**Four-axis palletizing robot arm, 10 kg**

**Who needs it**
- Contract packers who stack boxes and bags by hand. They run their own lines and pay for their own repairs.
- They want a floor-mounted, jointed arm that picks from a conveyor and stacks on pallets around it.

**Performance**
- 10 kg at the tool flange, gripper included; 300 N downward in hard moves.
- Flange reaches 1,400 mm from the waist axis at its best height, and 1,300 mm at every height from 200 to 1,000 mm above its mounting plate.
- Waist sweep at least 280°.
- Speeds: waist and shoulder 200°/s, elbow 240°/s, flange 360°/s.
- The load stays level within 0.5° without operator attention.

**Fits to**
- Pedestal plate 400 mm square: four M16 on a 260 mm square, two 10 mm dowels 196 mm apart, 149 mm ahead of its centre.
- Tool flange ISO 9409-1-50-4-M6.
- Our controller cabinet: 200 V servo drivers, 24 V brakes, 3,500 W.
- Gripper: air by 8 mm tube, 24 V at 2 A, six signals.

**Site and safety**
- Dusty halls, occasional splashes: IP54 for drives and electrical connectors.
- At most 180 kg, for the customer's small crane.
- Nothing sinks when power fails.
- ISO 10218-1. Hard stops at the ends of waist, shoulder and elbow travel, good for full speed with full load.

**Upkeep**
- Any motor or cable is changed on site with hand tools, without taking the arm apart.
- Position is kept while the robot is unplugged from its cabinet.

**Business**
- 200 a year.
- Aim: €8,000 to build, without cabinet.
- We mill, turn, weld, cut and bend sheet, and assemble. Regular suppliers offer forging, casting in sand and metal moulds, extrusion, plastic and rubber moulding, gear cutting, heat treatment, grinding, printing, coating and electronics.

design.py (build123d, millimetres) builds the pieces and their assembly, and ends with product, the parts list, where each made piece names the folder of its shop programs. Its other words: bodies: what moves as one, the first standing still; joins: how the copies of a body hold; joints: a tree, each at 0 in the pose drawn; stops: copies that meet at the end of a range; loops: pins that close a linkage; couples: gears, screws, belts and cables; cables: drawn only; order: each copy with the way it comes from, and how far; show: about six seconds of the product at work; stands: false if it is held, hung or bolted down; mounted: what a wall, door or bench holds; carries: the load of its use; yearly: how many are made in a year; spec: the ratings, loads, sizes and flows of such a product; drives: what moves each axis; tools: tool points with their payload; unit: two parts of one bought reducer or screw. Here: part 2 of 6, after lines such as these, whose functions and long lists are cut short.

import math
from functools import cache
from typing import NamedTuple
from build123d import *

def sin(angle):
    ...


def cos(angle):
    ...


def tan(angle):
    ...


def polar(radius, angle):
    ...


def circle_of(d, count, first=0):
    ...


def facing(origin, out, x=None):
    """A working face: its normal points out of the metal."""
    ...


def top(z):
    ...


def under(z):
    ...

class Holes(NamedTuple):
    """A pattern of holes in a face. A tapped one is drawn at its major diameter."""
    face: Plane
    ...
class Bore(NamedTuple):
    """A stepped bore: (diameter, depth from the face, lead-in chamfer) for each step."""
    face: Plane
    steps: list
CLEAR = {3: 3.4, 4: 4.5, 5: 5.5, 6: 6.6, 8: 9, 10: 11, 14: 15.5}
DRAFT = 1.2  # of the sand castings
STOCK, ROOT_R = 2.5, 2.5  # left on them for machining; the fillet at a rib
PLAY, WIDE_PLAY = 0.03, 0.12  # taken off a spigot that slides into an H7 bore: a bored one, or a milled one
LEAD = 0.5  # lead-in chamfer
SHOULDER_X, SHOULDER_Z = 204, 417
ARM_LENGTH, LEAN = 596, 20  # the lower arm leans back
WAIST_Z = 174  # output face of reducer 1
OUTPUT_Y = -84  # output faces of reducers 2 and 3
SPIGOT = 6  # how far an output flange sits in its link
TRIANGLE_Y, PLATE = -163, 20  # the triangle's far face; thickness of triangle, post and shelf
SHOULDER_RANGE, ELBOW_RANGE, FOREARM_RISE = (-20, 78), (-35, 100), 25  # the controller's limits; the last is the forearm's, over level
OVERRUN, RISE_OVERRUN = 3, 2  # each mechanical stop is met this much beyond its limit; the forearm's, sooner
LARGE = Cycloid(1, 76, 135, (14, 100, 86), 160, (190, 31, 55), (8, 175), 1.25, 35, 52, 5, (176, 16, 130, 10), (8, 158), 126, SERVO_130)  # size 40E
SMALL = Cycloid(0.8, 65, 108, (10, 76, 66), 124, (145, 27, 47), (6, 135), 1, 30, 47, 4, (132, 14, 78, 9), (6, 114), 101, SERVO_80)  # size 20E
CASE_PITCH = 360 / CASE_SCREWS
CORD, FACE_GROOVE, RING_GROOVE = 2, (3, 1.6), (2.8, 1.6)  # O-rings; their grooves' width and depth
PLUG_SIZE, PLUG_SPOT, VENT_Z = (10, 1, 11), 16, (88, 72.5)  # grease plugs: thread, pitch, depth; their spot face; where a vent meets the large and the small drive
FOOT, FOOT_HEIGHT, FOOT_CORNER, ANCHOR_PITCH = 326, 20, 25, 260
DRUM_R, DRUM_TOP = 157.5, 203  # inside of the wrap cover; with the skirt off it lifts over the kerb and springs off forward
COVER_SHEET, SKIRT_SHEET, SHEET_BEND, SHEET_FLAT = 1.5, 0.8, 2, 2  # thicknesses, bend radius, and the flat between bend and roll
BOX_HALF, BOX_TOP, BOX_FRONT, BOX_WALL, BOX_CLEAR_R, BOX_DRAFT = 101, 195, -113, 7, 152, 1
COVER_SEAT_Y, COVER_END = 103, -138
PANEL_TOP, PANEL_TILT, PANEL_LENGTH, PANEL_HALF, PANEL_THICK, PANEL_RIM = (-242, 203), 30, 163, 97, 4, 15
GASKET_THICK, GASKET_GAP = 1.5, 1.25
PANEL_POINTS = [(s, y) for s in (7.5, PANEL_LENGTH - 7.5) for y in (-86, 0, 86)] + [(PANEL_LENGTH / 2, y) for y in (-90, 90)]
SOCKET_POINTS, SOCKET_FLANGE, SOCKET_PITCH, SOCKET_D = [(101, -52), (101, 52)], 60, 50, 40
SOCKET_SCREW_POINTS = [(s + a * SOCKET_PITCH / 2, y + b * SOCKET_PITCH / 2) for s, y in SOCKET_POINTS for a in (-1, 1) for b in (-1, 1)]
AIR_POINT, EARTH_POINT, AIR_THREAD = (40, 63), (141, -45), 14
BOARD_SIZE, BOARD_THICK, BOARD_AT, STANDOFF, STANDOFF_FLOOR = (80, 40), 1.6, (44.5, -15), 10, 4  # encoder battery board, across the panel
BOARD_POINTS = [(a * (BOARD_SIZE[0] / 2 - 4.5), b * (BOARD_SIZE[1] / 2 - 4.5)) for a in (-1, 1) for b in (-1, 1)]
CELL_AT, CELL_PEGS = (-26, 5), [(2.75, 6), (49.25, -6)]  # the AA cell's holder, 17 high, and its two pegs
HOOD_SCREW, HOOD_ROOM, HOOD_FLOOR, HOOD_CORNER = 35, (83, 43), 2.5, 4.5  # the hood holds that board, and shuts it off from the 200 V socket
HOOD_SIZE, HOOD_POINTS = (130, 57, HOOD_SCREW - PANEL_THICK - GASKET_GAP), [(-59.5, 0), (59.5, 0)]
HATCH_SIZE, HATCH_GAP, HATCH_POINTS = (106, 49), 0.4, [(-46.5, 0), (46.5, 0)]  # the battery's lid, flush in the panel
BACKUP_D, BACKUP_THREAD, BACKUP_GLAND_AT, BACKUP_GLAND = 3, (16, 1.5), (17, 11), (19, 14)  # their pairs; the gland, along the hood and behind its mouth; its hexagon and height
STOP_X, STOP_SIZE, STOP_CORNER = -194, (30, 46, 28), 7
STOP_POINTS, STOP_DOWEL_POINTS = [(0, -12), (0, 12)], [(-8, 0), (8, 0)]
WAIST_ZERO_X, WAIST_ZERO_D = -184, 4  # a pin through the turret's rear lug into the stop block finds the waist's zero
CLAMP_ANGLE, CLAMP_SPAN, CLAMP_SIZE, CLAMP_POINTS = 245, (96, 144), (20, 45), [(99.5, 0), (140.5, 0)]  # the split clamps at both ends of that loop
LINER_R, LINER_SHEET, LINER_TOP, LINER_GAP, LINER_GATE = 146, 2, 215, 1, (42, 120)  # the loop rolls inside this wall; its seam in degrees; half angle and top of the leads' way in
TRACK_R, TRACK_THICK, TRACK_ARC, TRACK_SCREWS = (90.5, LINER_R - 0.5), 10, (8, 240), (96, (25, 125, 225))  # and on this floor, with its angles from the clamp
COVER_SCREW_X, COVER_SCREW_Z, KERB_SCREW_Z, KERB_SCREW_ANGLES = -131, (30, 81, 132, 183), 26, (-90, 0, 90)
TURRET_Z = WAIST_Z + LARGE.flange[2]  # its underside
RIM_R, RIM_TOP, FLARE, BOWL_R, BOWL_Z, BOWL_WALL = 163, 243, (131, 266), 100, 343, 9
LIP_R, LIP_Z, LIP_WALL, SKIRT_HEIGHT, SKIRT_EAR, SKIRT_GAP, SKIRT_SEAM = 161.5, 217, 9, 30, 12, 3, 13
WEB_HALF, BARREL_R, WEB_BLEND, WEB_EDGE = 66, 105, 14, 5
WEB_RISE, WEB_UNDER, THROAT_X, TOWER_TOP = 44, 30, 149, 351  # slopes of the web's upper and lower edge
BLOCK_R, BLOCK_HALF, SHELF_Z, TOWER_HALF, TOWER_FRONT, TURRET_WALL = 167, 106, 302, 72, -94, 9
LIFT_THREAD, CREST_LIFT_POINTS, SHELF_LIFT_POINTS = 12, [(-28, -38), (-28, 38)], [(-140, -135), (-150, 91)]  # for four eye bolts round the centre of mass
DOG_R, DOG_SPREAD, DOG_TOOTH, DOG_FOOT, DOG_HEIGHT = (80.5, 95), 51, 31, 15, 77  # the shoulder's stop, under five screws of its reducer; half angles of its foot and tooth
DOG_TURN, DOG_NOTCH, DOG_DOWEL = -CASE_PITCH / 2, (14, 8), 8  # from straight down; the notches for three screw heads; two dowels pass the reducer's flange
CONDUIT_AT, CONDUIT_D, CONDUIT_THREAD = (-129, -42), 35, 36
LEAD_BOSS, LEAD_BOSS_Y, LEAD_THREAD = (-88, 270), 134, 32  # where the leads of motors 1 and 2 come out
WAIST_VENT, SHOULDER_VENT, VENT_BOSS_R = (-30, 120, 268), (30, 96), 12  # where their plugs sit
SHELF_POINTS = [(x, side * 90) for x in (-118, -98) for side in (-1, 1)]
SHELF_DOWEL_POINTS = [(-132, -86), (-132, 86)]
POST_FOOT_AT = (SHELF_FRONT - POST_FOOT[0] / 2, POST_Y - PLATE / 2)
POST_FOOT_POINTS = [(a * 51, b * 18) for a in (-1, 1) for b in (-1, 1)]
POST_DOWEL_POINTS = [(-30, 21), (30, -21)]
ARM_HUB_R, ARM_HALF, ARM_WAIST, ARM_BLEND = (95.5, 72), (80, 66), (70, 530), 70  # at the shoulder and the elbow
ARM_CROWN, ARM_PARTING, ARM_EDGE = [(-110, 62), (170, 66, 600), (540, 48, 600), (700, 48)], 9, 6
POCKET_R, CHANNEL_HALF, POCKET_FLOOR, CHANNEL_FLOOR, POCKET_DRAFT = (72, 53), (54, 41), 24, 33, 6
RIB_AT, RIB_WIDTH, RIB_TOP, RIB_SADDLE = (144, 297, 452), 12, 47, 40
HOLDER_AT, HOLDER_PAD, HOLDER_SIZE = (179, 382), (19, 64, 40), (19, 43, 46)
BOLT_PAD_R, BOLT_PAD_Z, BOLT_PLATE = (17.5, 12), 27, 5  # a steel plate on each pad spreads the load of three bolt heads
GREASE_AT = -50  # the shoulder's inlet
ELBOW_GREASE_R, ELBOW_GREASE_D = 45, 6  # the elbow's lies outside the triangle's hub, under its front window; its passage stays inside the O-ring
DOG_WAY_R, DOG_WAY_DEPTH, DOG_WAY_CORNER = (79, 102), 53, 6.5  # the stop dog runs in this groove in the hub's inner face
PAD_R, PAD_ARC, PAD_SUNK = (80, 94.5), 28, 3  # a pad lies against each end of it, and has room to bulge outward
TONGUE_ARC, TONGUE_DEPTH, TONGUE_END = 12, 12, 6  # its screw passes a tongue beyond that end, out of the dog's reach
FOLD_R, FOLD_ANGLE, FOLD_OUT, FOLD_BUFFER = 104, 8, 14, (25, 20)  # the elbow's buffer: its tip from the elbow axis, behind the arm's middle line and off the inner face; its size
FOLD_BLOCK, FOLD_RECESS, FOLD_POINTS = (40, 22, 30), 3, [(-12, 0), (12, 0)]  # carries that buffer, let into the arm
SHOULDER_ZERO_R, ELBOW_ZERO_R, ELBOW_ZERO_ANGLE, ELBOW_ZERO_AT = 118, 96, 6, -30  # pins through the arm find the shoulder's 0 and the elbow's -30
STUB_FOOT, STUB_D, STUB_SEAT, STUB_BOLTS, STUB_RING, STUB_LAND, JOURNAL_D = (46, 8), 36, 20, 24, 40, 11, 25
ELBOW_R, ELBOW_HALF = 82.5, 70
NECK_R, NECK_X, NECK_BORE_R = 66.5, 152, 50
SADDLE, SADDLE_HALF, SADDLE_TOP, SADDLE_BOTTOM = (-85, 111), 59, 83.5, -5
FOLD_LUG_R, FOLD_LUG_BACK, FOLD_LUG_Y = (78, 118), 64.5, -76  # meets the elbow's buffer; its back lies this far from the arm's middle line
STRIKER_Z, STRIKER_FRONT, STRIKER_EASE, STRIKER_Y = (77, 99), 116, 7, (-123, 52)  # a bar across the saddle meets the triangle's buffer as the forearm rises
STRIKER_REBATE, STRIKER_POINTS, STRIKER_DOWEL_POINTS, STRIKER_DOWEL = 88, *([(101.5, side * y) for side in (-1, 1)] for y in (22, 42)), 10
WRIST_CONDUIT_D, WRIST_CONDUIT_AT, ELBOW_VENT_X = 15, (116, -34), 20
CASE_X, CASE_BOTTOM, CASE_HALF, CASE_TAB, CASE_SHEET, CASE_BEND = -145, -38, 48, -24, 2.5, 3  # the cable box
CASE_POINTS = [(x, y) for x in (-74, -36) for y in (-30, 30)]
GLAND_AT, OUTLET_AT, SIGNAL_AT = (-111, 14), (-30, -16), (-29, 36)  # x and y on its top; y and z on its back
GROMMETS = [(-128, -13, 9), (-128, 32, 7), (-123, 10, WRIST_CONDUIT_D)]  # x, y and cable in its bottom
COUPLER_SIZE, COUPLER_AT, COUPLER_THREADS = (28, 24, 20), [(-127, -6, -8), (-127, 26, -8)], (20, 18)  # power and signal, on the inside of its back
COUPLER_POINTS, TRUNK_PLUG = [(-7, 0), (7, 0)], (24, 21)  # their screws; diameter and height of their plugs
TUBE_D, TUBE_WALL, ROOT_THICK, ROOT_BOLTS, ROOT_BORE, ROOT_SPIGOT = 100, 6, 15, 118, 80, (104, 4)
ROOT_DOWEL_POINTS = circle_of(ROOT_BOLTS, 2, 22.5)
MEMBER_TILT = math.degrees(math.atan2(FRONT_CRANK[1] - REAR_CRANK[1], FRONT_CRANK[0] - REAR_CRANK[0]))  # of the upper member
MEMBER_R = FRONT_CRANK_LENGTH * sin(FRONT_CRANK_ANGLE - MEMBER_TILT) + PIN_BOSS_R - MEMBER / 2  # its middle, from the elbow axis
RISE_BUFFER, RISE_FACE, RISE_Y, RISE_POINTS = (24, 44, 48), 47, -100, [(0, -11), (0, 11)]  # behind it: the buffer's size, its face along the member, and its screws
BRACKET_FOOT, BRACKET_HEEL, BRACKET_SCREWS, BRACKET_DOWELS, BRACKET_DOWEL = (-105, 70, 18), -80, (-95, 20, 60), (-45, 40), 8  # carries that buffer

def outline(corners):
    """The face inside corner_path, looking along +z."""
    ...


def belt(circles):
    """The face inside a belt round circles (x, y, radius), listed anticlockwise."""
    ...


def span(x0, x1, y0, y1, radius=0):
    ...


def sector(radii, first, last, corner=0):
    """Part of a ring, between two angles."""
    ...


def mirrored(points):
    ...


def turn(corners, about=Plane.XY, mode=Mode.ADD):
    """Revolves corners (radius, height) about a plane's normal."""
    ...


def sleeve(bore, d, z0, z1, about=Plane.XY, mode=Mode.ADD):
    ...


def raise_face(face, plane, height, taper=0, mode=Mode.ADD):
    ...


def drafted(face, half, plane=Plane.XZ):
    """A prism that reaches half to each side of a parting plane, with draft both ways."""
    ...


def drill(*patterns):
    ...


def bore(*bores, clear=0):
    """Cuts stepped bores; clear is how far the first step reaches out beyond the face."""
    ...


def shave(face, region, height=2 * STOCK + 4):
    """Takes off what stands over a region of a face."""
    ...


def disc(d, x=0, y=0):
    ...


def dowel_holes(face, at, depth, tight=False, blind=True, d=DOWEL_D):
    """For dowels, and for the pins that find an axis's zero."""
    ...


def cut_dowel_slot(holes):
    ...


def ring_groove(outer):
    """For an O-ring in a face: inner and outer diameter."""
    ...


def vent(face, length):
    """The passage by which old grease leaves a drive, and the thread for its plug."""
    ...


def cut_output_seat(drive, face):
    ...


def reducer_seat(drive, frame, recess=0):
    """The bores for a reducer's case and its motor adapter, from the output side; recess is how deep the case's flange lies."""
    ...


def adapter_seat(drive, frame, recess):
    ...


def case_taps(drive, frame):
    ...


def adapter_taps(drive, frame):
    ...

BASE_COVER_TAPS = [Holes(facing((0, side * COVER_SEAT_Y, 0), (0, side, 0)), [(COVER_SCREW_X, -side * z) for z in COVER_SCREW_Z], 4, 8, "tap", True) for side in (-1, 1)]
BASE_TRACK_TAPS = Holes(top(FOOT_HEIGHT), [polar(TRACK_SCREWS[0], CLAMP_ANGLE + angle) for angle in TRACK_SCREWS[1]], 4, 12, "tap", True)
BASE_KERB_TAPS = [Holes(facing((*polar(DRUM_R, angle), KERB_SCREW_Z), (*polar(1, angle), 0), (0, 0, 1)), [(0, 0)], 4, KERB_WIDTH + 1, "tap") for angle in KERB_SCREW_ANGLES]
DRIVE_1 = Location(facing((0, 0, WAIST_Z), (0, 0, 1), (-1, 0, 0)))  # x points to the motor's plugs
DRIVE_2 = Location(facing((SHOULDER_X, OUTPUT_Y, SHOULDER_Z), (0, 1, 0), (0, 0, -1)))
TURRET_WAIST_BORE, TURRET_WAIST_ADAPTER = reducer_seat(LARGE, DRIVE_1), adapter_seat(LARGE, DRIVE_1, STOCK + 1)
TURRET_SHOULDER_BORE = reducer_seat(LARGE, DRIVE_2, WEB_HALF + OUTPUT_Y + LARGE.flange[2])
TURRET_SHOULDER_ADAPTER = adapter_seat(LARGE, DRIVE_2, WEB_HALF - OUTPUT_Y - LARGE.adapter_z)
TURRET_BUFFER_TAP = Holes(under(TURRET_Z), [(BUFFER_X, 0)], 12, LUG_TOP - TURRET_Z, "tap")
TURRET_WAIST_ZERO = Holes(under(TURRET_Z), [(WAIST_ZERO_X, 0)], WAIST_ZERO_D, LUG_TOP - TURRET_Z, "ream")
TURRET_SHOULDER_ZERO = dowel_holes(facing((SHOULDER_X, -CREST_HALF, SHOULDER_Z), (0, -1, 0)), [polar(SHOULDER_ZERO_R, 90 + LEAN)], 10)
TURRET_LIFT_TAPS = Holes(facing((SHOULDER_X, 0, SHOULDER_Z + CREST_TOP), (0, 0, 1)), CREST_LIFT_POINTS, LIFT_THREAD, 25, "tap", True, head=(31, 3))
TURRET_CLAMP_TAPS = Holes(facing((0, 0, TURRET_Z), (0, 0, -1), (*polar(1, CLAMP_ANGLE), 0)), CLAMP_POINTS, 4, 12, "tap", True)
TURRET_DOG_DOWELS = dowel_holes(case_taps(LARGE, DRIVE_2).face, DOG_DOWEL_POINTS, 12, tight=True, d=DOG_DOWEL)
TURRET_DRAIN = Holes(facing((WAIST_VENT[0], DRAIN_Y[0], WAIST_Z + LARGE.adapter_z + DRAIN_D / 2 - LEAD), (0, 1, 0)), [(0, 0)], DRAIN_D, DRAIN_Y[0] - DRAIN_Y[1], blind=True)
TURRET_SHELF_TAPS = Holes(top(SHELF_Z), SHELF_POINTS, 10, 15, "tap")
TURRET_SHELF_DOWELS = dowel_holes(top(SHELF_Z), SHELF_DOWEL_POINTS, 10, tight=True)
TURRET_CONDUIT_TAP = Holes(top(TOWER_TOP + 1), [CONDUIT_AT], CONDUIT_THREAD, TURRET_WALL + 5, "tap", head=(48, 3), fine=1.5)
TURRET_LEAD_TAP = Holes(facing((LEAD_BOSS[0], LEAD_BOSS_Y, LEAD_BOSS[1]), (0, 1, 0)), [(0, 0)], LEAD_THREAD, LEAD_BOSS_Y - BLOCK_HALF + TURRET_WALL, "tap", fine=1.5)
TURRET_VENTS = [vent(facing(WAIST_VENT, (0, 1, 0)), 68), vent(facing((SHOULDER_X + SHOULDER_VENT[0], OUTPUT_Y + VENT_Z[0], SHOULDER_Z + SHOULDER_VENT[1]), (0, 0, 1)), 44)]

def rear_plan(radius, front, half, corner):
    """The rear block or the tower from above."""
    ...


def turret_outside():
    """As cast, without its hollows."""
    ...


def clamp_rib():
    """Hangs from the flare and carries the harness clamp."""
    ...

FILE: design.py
@cache
def turret_rooms():
    """The waist bore with the bowl, the cable room under the skin, and the shoulder bore."""
    hub, floor = LARGE.flange[0] / 2 + 4, WAIST_Z + LARGE.adapter_z + STOCK
    pilot, spigot = LARGE.pilot_d / 2 - STOCK, LARGE.adapter[2] / 2 - STOCK
    step = LARGE.length + 2 - STOCK
    with BuildPart() as waist:
        skin = LIP_R - LIP_WALL
        turn([(0, LIP_Z - 10), (skin, LIP_Z - 10), (skin, RIM_TOP - 4, 4), (FLARE[0] - 7, FLARE[1] - 6, 10), (BOWL_R + 11, floor + 3, 4), (hub, floor + 3, 4), (hub, TURRET_Z - STOCK), (pilot, TURRET_Z - STOCK), (pilot, WAIST_Z + step, 3),
              (spigot, WAIST_Z + step), (spigot, floor), (BOWL_R - BOWL_WALL, floor, 3), (BOWL_R - BOWL_WALL, SHOULDER_Z + 60), (0, SHOULDER_Z + 60)])
    with BuildPart() as cables:
        raise_face(rear_plan(BLOCK_R - 11, -62, BLOCK_HALF - TURRET_WALL, 8), top(TURRET_Z), SHELF_Z - TURRET_SHELF_TAPS.depth - TURRET_Z)
        raise_face(rear_plan(BLOCK_R - TURRET_WALL - 1, TOWER_FRONT - TURRET_WALL - 4, TOWER_HALF - TURRET_WALL, 8), top(RIM_TOP), TOWER_TOP - TURRET_WALL - RIM_TOP)
        gusset = outline([(hub + 1, RIM_TOP - 5), (THROAT_X - 10, RIM_TOP - 5), (THROAT_X - 10, 271, 10), (190, 303, 4), (140, 322, 20), (hub + 1, 375, 3)])  # lightens the web
        extrude(Plane.XZ * gusset, WEB_HALF - TURRET_WALL, both=True)
        sleeve(0, 2 * hub + 2, LIP_Z, SHOULDER_Z, mode=Mode.SUBTRACT)
    with BuildPart() as shoulder:
        near, far, seat = LARGE.flange[0] / 2 + 1 - STOCK, LARGE.adapter[0] / 2 + 1.5 - STOCK, LARGE.flange[2] - STOCK
        turn([(0, 0), (near, 0), (near, seat, 3), (pilot, seat), (pilot, step, 3), (spigot, step), (spigot, floor - WAIST_Z), (far, floor - WAIST_Z, 3), (far, -2 * OUTPUT_Y), (0, -2 * OUTPUT_Y)], Plane(DRIVE_2))
    with BuildPart() as room:
        add([waist.part, cables.part])
        raise_face(clamp_rib(), TURRET_CLAMP_TAPS.face.offset(STOCK), TURRET_Z - SHELF_Z, mode=Mode.SUBTRACT)
        x, y, z = WAIST_VENT  # a boss carries the vent across the cable room
        extrude(Plane.XZ.offset(-y - 15) * belt([(x, z, VENT_BOSS_R), (x, floor + 20, VENT_BOSS_R)]), y + 15 - hub + 8, (0, -1, 0), mode=Mode.SUBTRACT)
    return room.part, shoulder.part


def shelf_seat():
    """The ledges beside the tower, as a 20 mm cutter leaves them."""
    with BuildSketch() as seat:
        add(span(-RIM_R - 20, -RIM_R / 4, TOWER_HALF + 1, RIM_R))
        Circle(BOWL_R + 19, mode=Mode.SUBTRACT)
        fillet([v for v in seat.vertices() if abs(v.Y - TOWER_HALF - 1) < 0.1 and v.X > -RIM_R], 10.5)
        mirror(about=Plane.XZ)
    return seat.sketch


def make_turret():
    with BuildPart() as turret:
        add(turret_outside())
        add(list(turret_rooms()), mode=Mode.SUBTRACT)
        inside = LIP_R - LIP_WALL - 5  # of the lip that the skirt clamps on
        turn([(0, LIP_Z - 5), (2 * RIM_R, LIP_Z - 5), (2 * RIM_R, TURRET_Z), (LIP_R, TURRET_Z), (LIP_R, LIP_Z, -1), (inside, LIP_Z), (inside, TURRET_Z), (0, TURRET_Z)], mode=Mode.SUBTRACT)
        bore(TURRET_WAIST_BORE, TURRET_WAIST_ADAPTER, TURRET_SHOULDER_BORE, TURRET_SHOULDER_ADAPTER)
        shave(top(SHELF_Z), shelf_seat())
        shave(TURRET_LEAD_TAP.face, disc(LEAD_THREAD + 16), STOCK + 1)
        for passage, plug_thread in TURRET_VENTS:
            shave(passage.face, disc(PLUG_SPOT), 20)
            drill(passage, plug_thread)
        drill(*[taps(LARGE, frame) for taps in (case_taps, adapter_taps) for frame in (DRIVE_1, DRIVE_2)], TURRET_BUFFER_TAP, TURRET_CLAMP_TAPS, TURRET_SHELF_TAPS, TURRET_CONDUIT_TAP, TURRET_LEAD_TAP)
        shave(TURRET_DRAIN.face, disc(PLUG_SPOT), 20)
        drill(TURRET_SHELF_DOWELS, TURRET_DOG_DOWELS, TURRET_WAIST_ZERO, TURRET_SHOULDER_ZERO, TURRET_LIFT_TAPS, TURRET_DRAIN)
    return turret.part


# ================================================================ lower arm: a ribbed aluminium casting, heat-treated to T6
ARM_HUBS = [(LARGE, 0), (SMALL, ARM_LENGTH)]
ARM_SEATS = [facing((x, 0, 0), (0, 0, -1)) for _, x in ARM_HUBS]
ARM_BOLTS = [Holes(facing((x, 0, BOLT_PAD_Z), (0, 0, 1)), drive.output_points, CLEAR[drive.output_bolts[0]], BOLT_PAD_Z) for drive, x in ARM_HUBS]
ARM_GREASE = Holes(top(POCKET_FLOOR), [(GREASE_AT, 0)], PLUG_SIZE[0], POCKET_FLOOR, "tap", fine=PLUG_SIZE[1])
ARM_ELBOW_GREASE = Holes(top(POCKET_FLOOR), [(ARM_LENGTH + ELBOW_GREASE_R, 0)], PLUG_SIZE[0], PLUG_SIZE[2], "tap", True, fine=PLUG_SIZE[1])
ARM_ELBOW_PASSAGE = Holes(ARM_ELBOW_GREASE.face, ARM_ELBOW_GREASE.at, ELBOW_GREASE_D, POCKET_FLOOR)
ARM_HOLDER_TAPS = Holes(top(HOLDER_PAD[2]), [(x, 0) for x in HOLDER_AT], 5, 12, "tap", True)
DOG_WAY_ENDS = [180 - LEAN + DOG_TURN + limit + way * (OVERRUN + DOG_TOOTH + PAD_ARC) for limit, way in zip(SHOULDER_RANGE, (-1, 1))]
PAD_SCREW_R = sum(PAD_R) / 2
ARM_PAD_TAPS = Holes(under(TONGUE_DEPTH), [polar(PAD_SCREW_R, -end - way * TONGUE_ARC / 2) for end, way in zip(DOG_WAY_ENDS, (-1, 1))], 5, 13, "tap", True)
ARM_FOLD_SEAT = Plane(Pos(ARM_LENGTH, 0) * Rot(0, 0, 180 - FOLD_ANGLE) * Location(under(FOLD_RECESS)) * Pos(FOLD_R, FOLD_BUFFER[1] + FOLD_BLOCK[1] / 2))
ARM_FOLD_TAPS = Holes(ARM_FOLD_SEAT, FOLD_POINTS, 8, 17, "tap", True)
ARM_ZERO_HOLES = dowel_holes(under(0), [(SHOULDER_ZERO_R, 0), (ARM_LENGTH - ELBOW_ZERO_R * cos(ELBOW_ZERO_ANGLE), ELBOW_ZERO_R * sin(ELBOW_ZERO_ANGLE))], CHANNEL_FLOOR, blind=False)
ARM_STUB_SEAT = Bore(facing((ARM_LENGTH, 0, BOLT_PAD_Z), (0, 0, 1)), [(STUB_FOOT[0], BOLT_PAD_Z - STUB_SEAT, LEAD)])
ARM_STUB_GROOVE = ring_groove(STUB_RING)  # for the O-ring round the stub's screws
ARM_STUB_BOLTS = Holes(ARM_SEATS[1].offset(-SPIGOT), circle_of(STUB_BOLTS, 4, 45), CLEAR[6], STUB_SEAT - SPIGOT, head=(11, 6.5))


def arm_half(x, halves=ARM_HALF):
    return halves[0] + (halves[1] - halves[0]) * (x - ARM_WAIST[0]) / (ARM_WAIST[1] - ARM_WAIST[0])


def dumbbell(radii, halves, blend):
    with BuildSketch() as shape:
        add([disc(2 * radii[0]), disc(2 * radii[1], ARM_LENGTH)])
        add(outline([(x, side * arm_half(x, halves)) for x, side in ((0, -1), (ARM_LENGTH, -1), (ARM_LENGTH, 1), (0, 1))]))
        fillet([v for v in shape.vertices() if abs(v.Y) > 1], blend)
    return shape.face()


def bolt_pad(drive, radius):
    """The raised oblong under three screws."""
    (x, y), reach = drive.output_points[0], drive.output_bolts[1] / 2 + radius
    with BuildSketch() as pad:
        with BuildLine():
            edge = polar(reach, math.degrees(math.atan2(y, x)))
            TangentArc((x, y - radius), edge, tangent=(1, 0))
            ThreePointArc(edge, (0, reach), (-edge[0], edge[1]))
            TangentArc((-x, y - radius), (-edge[0], edge[1]), tangent=(-1, 0))
            Line((-x, y - radius), (x, y - radius))
        make_face()
    return pad.face()


@cache
def arm_casting():
    shape, height = dumbbell(ARM_HUB_R, ARM_HALF, ARM_BLEND), max(z for _, z, *_ in ARM_CROWN) + 2
    with BuildPart() as pocket:
        raise_face(dumbbell(POCKET_R, CHANNEL_HALF, ARM_BLEND), top(POCKET_FLOOR), height, -POCKET_DRAFT)
        fillet(pocket.faces().sort_by(Axis.Z)[0].edges(), 3)
    with BuildPart() as floor:  # the channel's floor lies higher than those of the hubs
        raise_face(span(0, ARM_LENGTH, -ARM_HUB_R[0], ARM_HUB_R[0]), top(POCKET_FLOOR - 2), CHANNEL_FLOOR - POCKET_FLOOR + 2)
        for radius, (_, x) in zip(POCKET_R, ARM_HUBS):
            turn([(0, POCKET_FLOOR - 3), (radius - 4, POCKET_FLOOR - 3), (radius + 4, CHANNEL_FLOOR + 1), (0, CHANNEL_FLOOR + 1)], facing((x, 0, 0), (0, 0, 1)), Mode.SUBTRACT)
        raise_face(span(POCKET_R[0] / 2, ARM_LENGTH - POCKET_R[1] / 2, -CHANNEL_HALF[0] - 14, CHANNEL_HALF[0] + 14), top(0), height, mode=Mode.INTERSECT)
    with BuildPart() as arm:
        raise_face(shape, top(ARM_PARTING), height - ARM_PARTING, DRAFT)
        raise_face(shape, under(ARM_PARTING), ARM_PARTING + STOCK, DRAFT)
        extrude(Plane.XZ * outline([(ARM_CROWN[0][0], -10), *ARM_CROWN, (ARM_CROWN[-1][0], -10)]), ARM_HUB_R[0] + 5, both=True, mode=Mode.INTERSECT)
        add(pocket.part, mode=Mode.SUBTRACT)
        crown = [face for face in arm.faces() if face.bounding_box().min.Z > CHANNEL_FLOOR]
        fillet([edge for edge in crown[0].edges() + [e for face in crown[1:] for e in face.edges()] if sum(edge in face.edges() for face in crown) == 1], ARM_EDGE)
        add(floor.part & pocket.part)
        for x in RIB_AT:  # each dips under the conduit
            half = arm_half(x, CHANNEL_HALF) + 8
            with BuildPart(mode=Mode.PRIVATE) as rib:
                section = outline([(x - RIB_WIDTH / 2 - 0.5, CHANNEL_FLOOR - 2), (x + RIB_WIDTH / 2 + 0.5, CHANNEL_FLOOR - 2), (x + RIB_WIDTH / 2 - 0.5, RIB_TOP, 5), (x - RIB_WIDTH / 2 + 0.5, RIB_TOP, 5)])
                extrude(Plane.XZ * section, half, both=True)
                sleeve(0, 4 * CONDUIT_D, x - 20, x + 20, facing((0, 0, RIB_SADDLE + 2 * CONDUIT_D), (1, 0, 0)), Mode.SUBTRACT)
            add(rib.part)
        for x in HOLDER_AT:
            raise_face(span(x - HOLDER_PAD[0] / 2, x + HOLDER_PAD[0] / 2, -HOLDER_PAD[1] / 2, HOLDER_PAD[1] / 2, 6), top(CHANNEL_FLOOR - 1), HOLDER_PAD[2] + 2.5 - CHANNEL_FLOOR, 3)
        bays = [face for face in arm.faces().filter_by(Plane.XY) if abs(face.center().Z - CHANNEL_FLOOR) < 0.01]
        roots = [edge for bay in bays for edge in bay.edges() if edge.geom_type != GeomType.CIRCLE or abs(edge.arc_center.Y) > 1]
        rib_ends = [edge for edge in arm.edges() if min(abs(edge.center().X - x) for x in RIB_AT) < RIB_WIDTH / 2 + 2 and CHANNEL_FLOOR + 0.5 < edge.center().Z < RIB_TOP + 0.1
                    and CONDUIT_D < abs(edge.center().Y) < arm_half(edge.center().X, CHANNEL_HALF) + 5 and abs((edge % 0.5).Y) < 0.5]
        fillet(roots + rib_ends, ROOT_R)
        for radius, (drive, x) in zip(BOLT_PAD_R, ARM_HUBS):
            for way in (1, -1):
                raise_face(bolt_pad(drive, radius), facing((x, 0, POCKET_FLOOR - 1), (0, 0, 1), (way, 0, 0)), BOLT_PAD_Z + 2.5 - POCKET_FLOOR, 5)
    return arm.part


def dog_way(beyond=0):
    """The groove for the stop dog; its mouth runs on beyond both ends, for the pads' tongues."""
    return sector(DOG_WAY_R, DOG_WAY_ENDS[0] - beyond, DOG_WAY_ENDS[1] + beyond, DOG_WAY_CORNER)


def fold_recess():
    x, y = ((size + WIDE_PLAY) / 2 for size in FOLD_BLOCK[:2])
    return span(-x, x, -y, y, 4.5)


def make_lower_arm():
    with BuildPart() as arm:
        add(arm_casting())
        shave(under(0), span(-2 * ARM_HUB_R[0], 2 * ARM_LENGTH, -2 * ARM_HUB_R[0], 2 * ARM_HUB_R[0]))
        for (drive, x), seat, radius in zip(ARM_HUBS, ARM_SEATS, BOLT_PAD_R):
            cut_output_seat(drive, seat)
            shave(top(BOLT_PAD_Z), disc(drive.output_bolts[1] + 2 * radius + 0.5, x), 2)
        for x in HOLDER_AT:
            shave(top(HOLDER_PAD[2]), span(x - HOLDER_PAD[0] / 2, x + HOLDER_PAD[0] / 2, -HOLDER_PAD[1] / 2, HOLDER_PAD[1] / 2), 2)
        bore(ARM_STUB_SEAT)
        sleeve(*ARM_STUB_GROOVE, STUB_SEAT - FACE_GROOVE[1], STUB_SEAT, facing((ARM_LENGTH, 0, 0), (0, 0, 1)), Mode.SUBTRACT)
        raise_face(dog_way(), top(0), DOG_WAY_DEPTH, mode=Mode.SUBTRACT)
        raise_face(dog_way(TONGUE_ARC + 1), top(0), TONGUE_DEPTH, mode=Mode.SUBTRACT)
        shave(ARM_FOLD_SEAT, fold_recess())
        drill(*ARM_BOLTS, ARM_GREASE, ARM_ELBOW_GREASE, ARM_ELBOW_PASSAGE, ARM_HOLDER_TAPS, ARM_STUB_BOLTS, ARM_PAD_TAPS, ARM_FOLD_TAPS, ARM_ZERO_HOLES)
    return arm.part


# ================================================================ elbow housing: barrel, neck and saddle in one aluminium casting, heat-treated to T6
DRIVE_3 = Location(facing((0, OUTPUT_Y, 0), (0, 1, 0), (0, 0, -1)))  # from the elbow axis
NECK = facing((NECK_X, 0, 0), (1, 0, 0))
ELBOW_BORE = reducer_seat(SMALL, DRIVE_3, ELBOW_HALF + OUTPUT_Y + SMALL.flange[2])
ELBOW_ADAPTER = adapter_seat(SMALL, DRIVE_3, ELBOW_HALF - OUTPUT_Y - SMALL.adapter_z)
ELBOW_NECK_BORE = Bore(NECK, [(ROOT_SPIGOT[0], ROOT_SPIGOT[1] + 2, LEAD)])
ELBOW_NECK_TAPS = Holes(NECK, circle_of(ROOT_BOLTS, 8), 8, 18, "tap", True)
ELBOW_NECK_DOWELS = dowel_holes(NECK, ROOT_DOWEL_POINTS, 12, tight=True)
ELBOW_ZERO = dowel_holes(facing((0, FOLD_LUG_Y, 0), (0, -1, 0)), [polar(ELBOW_ZERO_R, LEAN - 90 - ELBOW_ZERO_AT + ELBOW_ZERO_ANGLE)], 12)
ELBOW_VENT = vent(facing((ELBOW_VENT_X, OUTPUT_Y + VENT_Z[1], SADDLE_TOP), (0, 0, 1)), 56)
ELBOW_CASE_TAPS = Holes(top(SADDLE_TOP), CASE_POINTS, 5, 9.5, "tap", True)
ELBOW_STRIKER_TAPS = Holes(top(STRIKER_Z[0]), STRIKER_POINTS, 8, 18, "tap", True)
ELBOW_STRIKER_DOWELS = dowel_holes(top(STRIKER_Z[0]), STRIKER_DOWEL_POINTS, 20, tight=True, d=STRIKER_DOWEL)
ELBOW_CONDUIT_HOLE = Holes(facing((WRIST_CONDUIT_AT[0], ELBOW_HALF - 4, WRIST_CONDUIT_AT[1]), (0, 1, 0)), [(0, 0)], WRIST_CONDUIT_D + 7, 50)

def fold_lug():
    """At the parting. Its face is radial, square to the buffer as they meet."""
    face = LEAN - 90 - ELBOW_RANGE[0] + OVERRUN - FOLD_ANGLE
    back = [polar(r, LEAN - 90 + math.degrees(math.asin(FOLD_LUG_BACK / r))) for r in FOLD_LUG_R[::-1]]
    with BuildSketch() as lug:
        add(outline([(*corner, 2) for corner in [*[polar(r, face) for r in FOLD_LUG_R], *back]]))
        offset(amount=-(OUTPUT_Y + SPIGOT + FOLD_OUT + FOLD_BUFFER[0] / 2) * tan(DRAFT))
    return lug.face()


@cache
def elbow_outside():
    with BuildPart() as saddle:  # behind the axis it is flush with the cable box
        half = [(SADDLE[0] - 10, CASE_HALF), (CASE_HALF - SADDLE_HALF, CASE_HALF), (0, SADDLE_HALF), (SADDLE[1] + 1, SADDLE_HALF, 16)]
        raise_face(outline(half + mirrored(half)), top(SADDLE_BOTTOM - 5), 2 * ELBOW_R)
        add(drafted(span(SADDLE[0] - 1, SADDLE[1] + 1, SADDLE_BOTTOM, SADDLE_TOP + STOCK + 1), ELBOW_HALF), mode=Mode.INTERSECT)
    with BuildPart() as housing:
        turn([(0, 0), (NECK_R + 2, 0), (NECK_R, NECK_X + STOCK), (0, NECK_X + STOCK)], facing((0, 0, 0), (1, 0, 0), (0, 0, 1)))
        add(saddle.part)
        fillet([seam for seam in housing.edges(Select.NEW) if seam.center().X > 1 and seam.center().Z > 0], 2 * ROOT_R)
        edge = ELBOW_R - ELBOW_HALF * tan(DRAFT)
        turn([(0, -ELBOW_HALF), (edge, -ELBOW_HALF, 3), (ELBOW_R + 0.5, 0), (edge, ELBOW_HALF, 3), (0, ELBOW_HALF)], Plane.XZ)
        fillet([seam for seam in housing.edges(Select.NEW) if seam.center().X > 1 and seam.center().Z < -ELBOW_R / 4], ROOT_R)
        raise_face(disc(WRIST_CONDUIT_D + 22), ELBOW_CONDUIT_HOLE.face.offset(-40), 40, 3)
        raise_face(fold_lug(), Plane.XZ, -FOLD_LUG_Y, DRAFT)
    return housing.part


@cache
def elbow_rooms():
    with BuildPart() as barrel:
        near, pilot, spigot, far = (d / 2 - STOCK for d in (SMALL.flange[0] + 2, SMALL.pilot_d, SMALL.adapter[2], SMALL.adapter[0] + 3))
        seat, step, floor = SMALL.flange[2] - STOCK, SMALL.length + 2 - STOCK, SMALL.adapter_z + STOCK
        turn([(0, 0), (near, 0), (near, seat, 3), (pilot, seat), (pilot, step, 3), (spigot, step), (spigot, floor), (far, floor, 3), (far, -2 * OUTPUT_Y), (0, -2 * OUTPUT_Y)], Plane(DRIVE_3))
    with BuildPart() as neck:
        turn([(0, ELBOW_R - 1), (NECK_BORE_R + 7, ELBOW_R - 1, 12), (NECK_BORE_R + 7, NECK_X - 36, 8), (NECK_BORE_R, NECK_X - 27, 8), (NECK_BORE_R, NECK_X + 10), (0, NECK_X + 10)], facing((0, 0, 0), (1, 0, 0), (0, 0, 1)))
    return barrel.part, neck.part


def make_elbow_housing():
    with BuildPart() as housing:
        add(elbow_outside())
        add(list(elbow_rooms()), mode=Mode.SUBTRACT)
        shave(NECK, disc(2 * NECK_R + 10))
        shave(top(SADDLE_TOP), span(SADDLE[0] - 5, SADDLE[1] + 5, -ELBOW_HALF, ELBOW_HALF))
        shave(top(STRIKER_Z[0]), span(STRIKER_REBATE, SADDLE[1] + 5, -ELBOW_HALF, ELBOW_HALF))
        bore(ELBOW_BORE, ELBOW_ADAPTER, ELBOW_NECK_BORE)
        drill(case_taps(SMALL, DRIVE_3), adapter_taps(SMALL, DRIVE_3), ELBOW_NECK_TAPS, ELBOW_NECK_DOWELS, ELBOW_ZERO, ELBOW_CASE_TAPS, ELBOW_CONDUIT_HOLE, *ELBOW_VENT)
        drill(ELBOW_STRIKER_TAPS, ELBOW_STRIKER_DOWELS)
    return housing.part


# ================================================================ sheet metal
def band_bend(radius, ear_y, ear_end, sheet):
    """Of a rolled strip's end: the centre of its outward bend, and the angle at which the roll stops."""
    reach, y = radius + sheet + SHEET_BEND, ear_y + sheet + SHEET_BEND
    x = math.copysign(math.sqrt(reach ** 2 + SHEET_FLAT ** 2 - y ** 2), ear_end)
    return Vector(x, y), math.degrees(math.atan2(y, x) + math.atan(math.copysign(SHEET_FLAT, ear_end) / reach))


def band(radius, ear_y, ear_end, sheet):
    """A rolled strip from above, round the origin, with both ends bent out level with x at y = ear_y and running to x = ear_end."""
    centre, angle = band_bend(radius, ear_y, ear_end, sheet)
    edges = [Edge.make_line((ear_end, side * ear_y), (ear_end, side * (ear_y + sheet))) for side in (-1, 1)]
    for out in (0, sheet):
        touch, bent, root, end = Vector(polar(radius + out, angle)), centre - polar(sheet + SHEET_BEND - out, angle), Vector(centre.X, ear_y + out), Vector(ear_end, ear_y + out)
        half = [Edge.make_line(end, root), Edge.make_tangent_arc(root, root - end, bent), Edge.make_line(bent, touch)]
        edges += [*half, *[edge.mirror(Plane.XZ) for edge in half], Edge.make_three_point_arc(touch, (-math.copysign(radius + out, ear_end), 0), (touch.X, -touch.Y))]
    return Face(Wire(edges))


COVER_BAND, SKIRT_BAND = (DRUM_R, COVER_SEAT_Y, COVER_END, COVER_SHEET), (LIP_R, SKIRT_GAP / 2, RIM_R + SKIRT_EAR, SKIRT_SHEET)
COVER_NOTCH = (BOX_TOP - 1, 5)  # over this height the ends are cut back by so many degrees, to clear the skirt
COVER_HOLES = [Holes(taps.face.offset(COVER_SHEET), taps.at, CLEAR[4], COVER_SHEET + 1) for taps in (*BASE_COVER_TAPS, *BASE_KERB_TAPS)]


def make_wrap_cover():
    notch = band_bend(*COVER_BAND)[1] - COVER_NOTCH[1]
    with BuildPart() as cover:
        raise_face(band(*COVER_BAND), top(FOOT_HEIGHT), DRUM_TOP - FOOT_HEIGHT)
        raise_face(outline([(0, 0), polar(2 * DRUM_R, notch), polar(2 * DRUM_R, -notch)]), top(COVER_NOTCH[0]), DRUM_TOP, mode=Mode.SUBTRACT)
        drill(*COVER_HOLES)
    return cover.part


SKIRT_HOLES = Holes(facing((0, -SKIRT_GAP / 2 - SKIRT_SHEET, 0), (0, -1, 0)), [(RIM_R + SKIRT_EAR - 5, z) for z in (7, SKIRT_HEIGHT - 7)], CLEAR[3], SKIRT_GAP + 2 * SKIRT_SHEET)


def make_skirt():
    with BuildPart() as skirt:
        raise_face(band(*SKIRT_BAND), top(0), SKIRT_HEIGHT)
        drill(SKIRT_HOLES)
    return skirt.part


LINER_START = 180 + LINER_GAP / 2  # its own angles count from this edge of its seam
LINER_HOLE_ANGLES = [(angle - LINER_START) % 360 for angle in KERB_SCREW_ANGLES]
LINER_HOLES = [Holes(facing((*polar(LINER_R + LINER_SHEET, angle), KERB_SCREW_Z), (*polar(1, angle), 0), (0, 0, 1)), [(0, 0)], CLEAR[4], LINER_SHEET + 1) for angle in LINER_HOLE_ANGLES]


def make_wall_liner():
    """It stands between kerb and floor liner, pinned by the kerb's screws."""
    radii, (gate, gate_top) = (LINER_R, LINER_R + LINER_SHEET), LINER_GATE
    with BuildPart() as liner:
        raise_face(sector(radii, gate, 360 - LINER_GAP - gate), top(FOOT_HEIGHT), gate_top - FOOT_HEIGHT)
        raise_face(sector(radii, 0, 360 - LINER_GAP), top(gate_top), LINER_TOP - gate_top)
        drill(*LINER_HOLES)
    return liner.part


TRACK_HOLES = Holes(top(TRACK_THICK), BASE_TRACK_TAPS.at, CLEAR[4], TRACK_THICK, sink=9.4)


def track_outline():
    with BuildSketch() as track:
        add(sector(TRACK_R, *[CLAMP_ANGLE + angle for angle in TRACK_ARC], 3))
        add([disc(8, *polar(LINER_R, angle)) for angle in KERB_SCREW_ANGLES], mode=Mode.SUBTRACT)
    return track.face()


def make_floor_liner():
    with BuildPart() as liner:
        raise_face(track_outline(), top(0), TRACK_THICK)
        drill(TRACK_HOLES)
    return liner.part


PANEL_HOLES = [Holes(top(0), PANEL_POINTS, CLEAR[4], PANEL_THICK, sink=9), Holes(top(0), SOCKET_SCREW_POINTS, 4, PANEL_THICK, "tap"),
               Holes(top(0), [EARTH_POINT], 6, PANEL_THICK, "tap"), Holes(top(0), [(BOARD_AT[0] + y, BOARD_AT[1] + x) for x, y in HOOD_POINTS], 4, PANEL_THICK, "tap")]
HATCH_HOLES = Holes(top(0), HATCH_POINTS, CLEAR[4], PANEL_THICK, sink=9)
ON_HATCH = Pos(*BOARD_AT) * Rot(0, 0, 90)  # in the panel's face
PANEL_OPENINGS = [(SOCKET_D + 0.6, *point) for point in SOCKET_POINTS] + [(AIR_THREAD + 0.4, *AIR_POINT)]


def panel_outline():
    return span(0, PANEL_LENGTH, -PANEL_HALF, PANEL_HALF, 4)


def hatch_outline(grow=0):
    x, y = (size / 2 + grow for size in HATCH_SIZE)
    return span(-x, x, -y, y, HOOD_CORNER + grow)


def panel_blank():
    with BuildSketch() as blank:
        add(panel_outline())
        add([*[disc(*opening) for opening in PANEL_OPENINGS], ON_HATCH * hatch_outline(HATCH_GAP)], mode=Mode.SUBTRACT)
    return blank.face()


def make_panel():
    with BuildPart() as panel:
        raise_face(panel_blank(), top(0), -PANEL_THICK)
        drill(*PANEL_HOLES)
    return panel.part


def hatch_blank():
    with BuildSketch() as blank:
        add(hatch_outline())
        add(disc(8, HATCH_SIZE[0] / 2 + 2, HATCH_SIZE[1] / 4), mode=Mode.SUBTRACT)  # a notch to lift it by
    return blank.face()


def make_battery_hatch():
    with BuildPart() as hatch:
        raise_face(hatch_blank(), top(0), -PANEL_THICK)
        drill(HATCH_HOLES)
    return hatch.part


def make_gasket():
    with BuildPart() as gasket:
        with BuildSketch():
            add(panel_outline())
            add(span(PANEL_RIM, PANEL_LENGTH - PANEL_RIM, PANEL_RIM - PANEL_HALF, PANEL_HALF - PANEL_RIM, 10), mode=Mode.SUBTRACT)
            with Locations(PANEL_POINTS):
                Circle(CLEAR[4] / 2, mode=Mode.SUBTRACT)
        extrude(amount=GASKET_THICK)
    return gasket.part


CASE_TOP, CASE_FRONT, CASE_RELIEF = SADDLE_TOP + CASE_SHEET, SADDLE[0] - 2, CASE_SHEET + CASE_BEND + 0.3
CASE_LIP, CASE_CORNER = CASE_FRONT - 4, 5
CASE_BACK = facing((CASE_X, 0, 0), (-1, 0, 0), (0, -1, 0))
CASE_HOLES = [Holes(top(CASE_TOP), CASE_POINTS, CLEAR[5], CASE_SHEET), Holes(top(CASE_TOP), [GLAND_AT], CONDUIT_THREAD + 0.4, CASE_SHEET),
              *[Holes(CASE_BACK, [(-y, z)], d + 0.4, CASE_SHEET) for (y, z), d in ((OUTLET_AT, AIR_THREAD), (SIGNAL_AT, 16))],
              *[Holes(under(CASE_BOTTOM), [(x, -y)], d + 5, CASE_SHEET) for x, y, d in GROMMETS]]
CASE_COUPLER_HOLES = Holes(CASE_BACK, [(-y - dy, z + COUPLER_SIZE[2] / 2) for _, y, z in COUPLER_AT for dy, _ in COUPLER_POINTS], CLEAR[3], CASE_SHEET, sink=6.8)


def make_cable_box():
    """A back with four flanges; the long upper one lies on the elbow housing."""
    def channel(low, high, low_end, high_end):
        t, outer = CASE_SHEET, CASE_SHEET + CASE_BEND
        return outline([(low_end, low), (CASE_X, low, outer), (CASE_X, high, outer), (high_end, high), (high_end, high - t), (CASE_X + t, high - t, CASE_BEND), (CASE_X + t, low + t, CASE_BEND), (low_end, low + t)])

    with BuildPart() as box:
        extrude(Plane.XZ * channel(CASE_BOTTOM, CASE_TOP, CASE_LIP, CASE_TAB), CASE_HALF - CASE_RELIEF, both=True)
        raise_face(channel(-CASE_HALF, CASE_HALF, CASE_FRONT, CASE_FRONT), top(CASE_BOTTOM + CASE_RELIEF), CASE_TOP - CASE_BOTTOM - 2 * CASE_RELIEF)
        fillet([edge for edge in box.edges().filter_by(Axis.Y) if abs(edge.center().X - CASE_FRONT) < 0.01 and edge.center().Z < 0], CASE_CORNER)
        drill(*CASE_HOLES, CASE_COUPLER_HOLES)
    return box.part


def make_board():
    with BuildPart() as board:
        with BuildSketch():
            Rectangle(*BOARD_SIZE)
            with Locations(BOARD_POINTS):
                Circle(1.6, mode=Mode.SUBTRACT)
            with Locations(CELL_AT), Locations(CELL_PEGS):
                Circle(1.32, mode=Mode.SUBTRACT)
        extrude(amount=BOARD_THICK)
    return board.part


# ================================================================ plate and block
HOOD_HOLES = [Holes(under(0), HOOD_POINTS, CLEAR[4], HOOD_SIZE[2]), Holes(under(0), HATCH_POINTS, 4, 9, "tap", True), Holes(top(HOOD_SIZE[2]), BOARD_POINTS, 4.2, HOOD_FLOOR)]
HOOD_GLAND_TAP = Holes(facing((BACKUP_GLAND_AT[0], HOOD_SIZE[1] / 2, BACKUP_GLAND_AT[1]), (0, 1, 0)), [(0, 0)], BACKUP_THREAD[0], (HOOD_SIZE[1] - HOOD_ROOM[1]) / 2, "tap", fine=BACKUP_THREAD[1])


def hood_outline():
    return span(-HOOD_SIZE[0] / 2, HOOD_SIZE[0] / 2, -HOOD_SIZE[1] / 2, HOOD_SIZE[1] / 2, HOOD_CORNER + 3)


def hood_room():
    return span(-HOOD_ROOM[0] / 2, HOOD_ROOM[0] / 2, -HOOD_ROOM[1] / 2, HOOD_ROOM[1] / 2, HOOD_CORNER)


def make_battery_hood():
    with BuildPart() as hood:
        extrude(hood_outline(), HOOD_SIZE[2])
        extrude(hood_room(), HOOD_SIZE[2] - HOOD_FLOOR, mode=Mode.SUBTRACT)
        drill(*HOOD_HOLES, HOOD_GLAND_TAP)
    return hood.part


def make_hood_gasket():
    with BuildPart() as gasket:  # seals the hood to the panel and to the hatch
        with BuildSketch():
            add(hood_outline())
            add(hood_room(), mode=Mode.SUBTRACT)
            with Locations(HOOD_POINTS + HATCH_POINTS):
                Circle(CLEAR[4] / 2, mode=Mode.SUBTRACT)
        extrude(amount=GASKET_THICK)
    return gasket.part


STOP_HOLES = Holes(top(STOP_SIZE[2]), STOP_POINTS, CLEAR[8], STOP_SIZE[2], head=(15, 9))
STOP_DOWELS = dowel_holes(under(0), STOP_DOWEL_POINTS, 11)
STOP_ZERO = Holes(top(STOP_SIZE[2]), [(WAIST_ZERO_X - STOP_X, 0)], WAIST_ZERO_D, 8, "ream", True)


def stop_outline():
    x, y = STOP_SIZE[0] / 2, STOP_SIZE[1] / 2
    return outline([(-x, -y, -STOP_CORNER), (x, -y, -2), (x, y, -2), (-x, y, -STOP_CORNER)])


def make_stop_block():
    with BuildPart() as block:
        extrude(stop_outline(), STOP_SIZE[2])
        drill(STOP_HOLES, STOP_DOWELS, STOP_ZERO)
        cut_dowel_slot(STOP_DOWELS)
    return block.part


DOG_SEAT, DOG_NOTCH_ANGLES = DOG_HEIGHT - DOG_NOTCH[1], (-CASE_PITCH, 0, CASE_PITCH)
DOG_FOOT_HOLES = Holes(top(DOG_FOOT), [polar(LARGE.case_bolts[1] / 2, side * 2 * CASE_PITCH) for side in (-1, 1)], CLEAR[8], DOG_FOOT)
DOG_TOOTH_HOLES = Holes(top(DOG_SEAT), [polar(LARGE.case_bolts[1] / 2, angle) for angle in DOG_NOTCH_ANGLES], CLEAR[8], DOG_SEAT)
DOG_DOWELS = dowel_holes(under(0), [polar(LARGE.case_bolts[1] / 2, side * CASE_PITCH / 2) for side in (-1, 1)], 15, d=DOG_DOWEL)


def dog_foot():
    """It lies round the reducer's pilot."""
    return sector(DOG_R, -DOG_SPREAD, DOG_SPREAD, 2)


def dog_tooth():
    """Its flanks are radial, so that each lies flat on its pad."""
    return sector(DOG_R, -DOG_TOOTH, DOG_TOOTH)


def make_stop_dog():
    with BuildPart() as dog:
        raise_face(dog_foot(), top(0), DOG_FOOT)
        raise_face(dog_tooth(), top(0), DOG_HEIGHT)
        for angle in DOG_NOTCH_ANGLES:
            shave(top(DOG_SEAT), Rot(0, 0, angle) * span(DOG_R[0] - 5, DOG_R[1] + 5, -DOG_NOTCH[0] / 2, DOG_NOTCH[0] / 2), DOG_NOTCH[1])
        drill(DOG_FOOT_HOLES, DOG_TOOTH_HOLES, DOG_DOWELS)
    return dog.part


def pad_outline(way):
    """Its back lies on the x axis and in the groove's corner; way is +1 if it reaches anticlockwise from there."""
    return (sector(PAD_R, 0, way * PAD_ARC) & sector(DOG_WAY_R, 0, way * 90, DOG_WAY_CORNER)).face()


def pad_sole(way):
    """The pad with its tongue."""
    sole = sector(PAD_R, -way * TONGUE_ARC, way * PAD_ARC)
    return sole.fillet_2d(TONGUE_END, [v for v in sole.vertices() if way * v.Y < 0])


def pad_hole(way):
    return Holes(top(TONGUE_DEPTH), [polar(PAD_SCREW_R, -way * TONGUE_ARC / 2)], CLEAR[5], TONGUE_DEPTH - PAD_SUNK)


def make_stop_pad(way=-1):
    """Polyurethane, 95 Shore A. Motor and loaded arm squeeze it by a quarter; a run into it at full speed, by less than half."""
    with BuildPart() as pad:
        raise_face(pad_sole(way), top(PAD_SUNK), TONGUE_DEPTH - PAD_SUNK)
        raise_face(pad_outline(way), top(TONGUE_DEPTH), DOG_WAY_DEPTH - TONGUE_DEPTH)
        drill(pad_hole(way))
    return pad.part


def make_back_stop_pad():
    return make_stop_pad(1)


STRIKER_LEAN = FOREARM_RISE + RISE_OVERRUN - MEMBER_TILT  # of its rear face, which meets the buffer flat
STRIKER_HOLES = Holes(top(STRIKER_Z[1]), STRIKER_POINTS, CLEAR[8], STRIKER_Z[1] - STRIKER_Z[0], head=(14, 8))
STRIKER_DOWELS = dowel_holes(under(STRIKER_Z[0]), [(x, -y) for x, y in STRIKER_DOWEL_POINTS], 12.5, d=STRIKER_DOWEL)  # the round one lies next to the blow


def striker_rear(z):
    return (RISE_FACE + z * sin(STRIKER_LEAN)) / cos(STRIKER_LEAN), z


def make_striker():
    sole, crown = STRIKER_Z
    with BuildPart() as striker:
        section = outline([striker_rear(sole), (STRIKER_FRONT, sole, -STRIKER_EASE), (STRIKER_FRONT, crown), striker_rear(crown)])
        raise_face(section, Plane.XZ.offset(-STRIKER_Y[1]), STRIKER_Y[1] - STRIKER_Y[0])
        drill(STRIKER_HOLES, STRIKER_DOWELS)
        cut_dowel_slot(STRIKER_DOWELS)
    return striker.part


BRACKET_SEAT = facing((*polar(MEMBER_R, 90 + MEMBER_TILT), 0), (0, 0, -1), (*polar(1, MEMBER_TILT), 0))  # on the triangle's far face
BRACKET_HOLES = Holes(top(BRACKET_FOOT[2]), [(x, 0) for x in BRACKET_SCREWS], CLEAR[8], BRACKET_FOOT[2])
BRACKET_DOWEL_HOLES = dowel_holes(under(0), [(x, 0) for x in BRACKET_DOWELS], 10.5, d=BRACKET_DOWEL)
BRACKET_TAPS = Holes(facing((RISE_FACE - RISE_BUFFER[2], 0, RISE_Y - TRIANGLE_Y), (1, 0, 0)), RISE_POINTS, 5, 14, "tap", True)
RISE_HOLES = Holes(top(RISE_BUFFER[2]), RISE_POINTS, CLEAR[5], RISE_BUFFER[2], head=(10, RISE_BUFFER[2] - 8))


def bracket_outline():
    """From above: a foot along the member, and a post with a gusset behind it."""
    (rear, front, thick), post, tip = BRACKET_FOOT, BRACKET_TAPS.face.origin.X, BRACKET_TAPS.face.origin.Z + RISE_BUFFER[1] / 2
    return outline([(rear, 0), (front, 0), (front, thick, -2), (post, thick, 10), (post, tip), (post - thick, tip, 4), (BRACKET_HEEL, thick, 10), (rear, thick, -2)])


def make_rise_bracket():
    with BuildPart() as bracket:
        extrude(Plane.XZ * bracket_outline(), RISE_BUFFER[0] / 2, both=True)
        drill(BRACKET_HOLES, BRACKET_DOWEL_HOLES, BRACKET_TAPS)
        cut_dowel_slot(BRACKET_DOWEL_HOLES)
    return bracket.part


def rise_buffer_outline():
    x, y = RISE_BUFFER[0] / 2, RISE_BUFFER[1] / 2
    return span(-x, x, -y, y, 2)


def make_rise_buffer():
    """Polyurethane, 85 Shore A. It stops the loaded forearm from full speed within 9 degrees, half of the way to the upper rod's dead point."""
    with BuildPart() as buffer:
        extrude(rise_buffer_outline(), RISE_BUFFER[2])
        drill(RISE_HOLES)
    return buffer.part


FOLD_BLOCK_HOLES = Holes(top(FOLD_BLOCK[2]), FOLD_POINTS, CLEAR[8], FOLD_BLOCK[2], head=(14, 9))
FOLD_BLOCK_TAP = Holes(facing((0, -FOLD_BLOCK[1] / 2, FOLD_RECESS + FOLD_OUT), (0, -1, 0)), [(0, 0)], 6, 13, "tap", True)


def fold_block_outline():
    x, y = FOLD_BLOCK[0] / 2, FOLD_BLOCK[1] / 2
    return span(-x, x, -y, y, -3)


def make_buffer_block():
    with BuildPart() as block:
        extrude(fold_block_outline(), FOLD_BLOCK[2])
        drill(FOLD_BLOCK_HOLES, FOLD_BLOCK_TAP)
    return block.part


def make_bolt_plate(drive, radius, clear_d=0):
    with BuildPart() as plate:
        with BuildSketch():
            add(bolt_pad(drive, radius - LEAD))
            with Locations(drive.output_points[:3]):
                Circle(CLEAR[drive.output_bolts[0]] / 2, mode=Mode.SUBTRACT)
            if clear_d:
                Circle(clear_d / 2, mode=Mode.SUBTRACT)
        extrude(amount=BOLT_PLATE)
    return plate.part


def make_shoulder_plate():
    return make_bolt_plate(LARGE, BOLT_PAD_R[0])


def make_elbow_plate():
    return make_bolt_plate(SMALL, BOLT_PAD_R[1], STUB_FOOT[0] + 1)


SHELF_POST = facing((*POST_FOOT_AT, PLATE), (0, 0, 1))
SHELF_DOWELS = dowel_holes(top(PLATE), SHELF_DOWEL_POINTS, PLATE, blind=False)
SHELF_HOLES = [Holes(top(PLATE), SHELF_POINTS, CLEAR[10], PLATE), SHELF_DOWELS, Holes(top(PLATE), SHELF_LIFT_POINTS, LIFT_THREAD, PLATE, "tap"),
               Holes(SHELF_POST, POST_FOOT_POINTS, 10, PLATE, "tap"), dowel_holes(SHELF_POST, POST_DOWEL_POINTS, PLATE, tight=True, blind=False)]
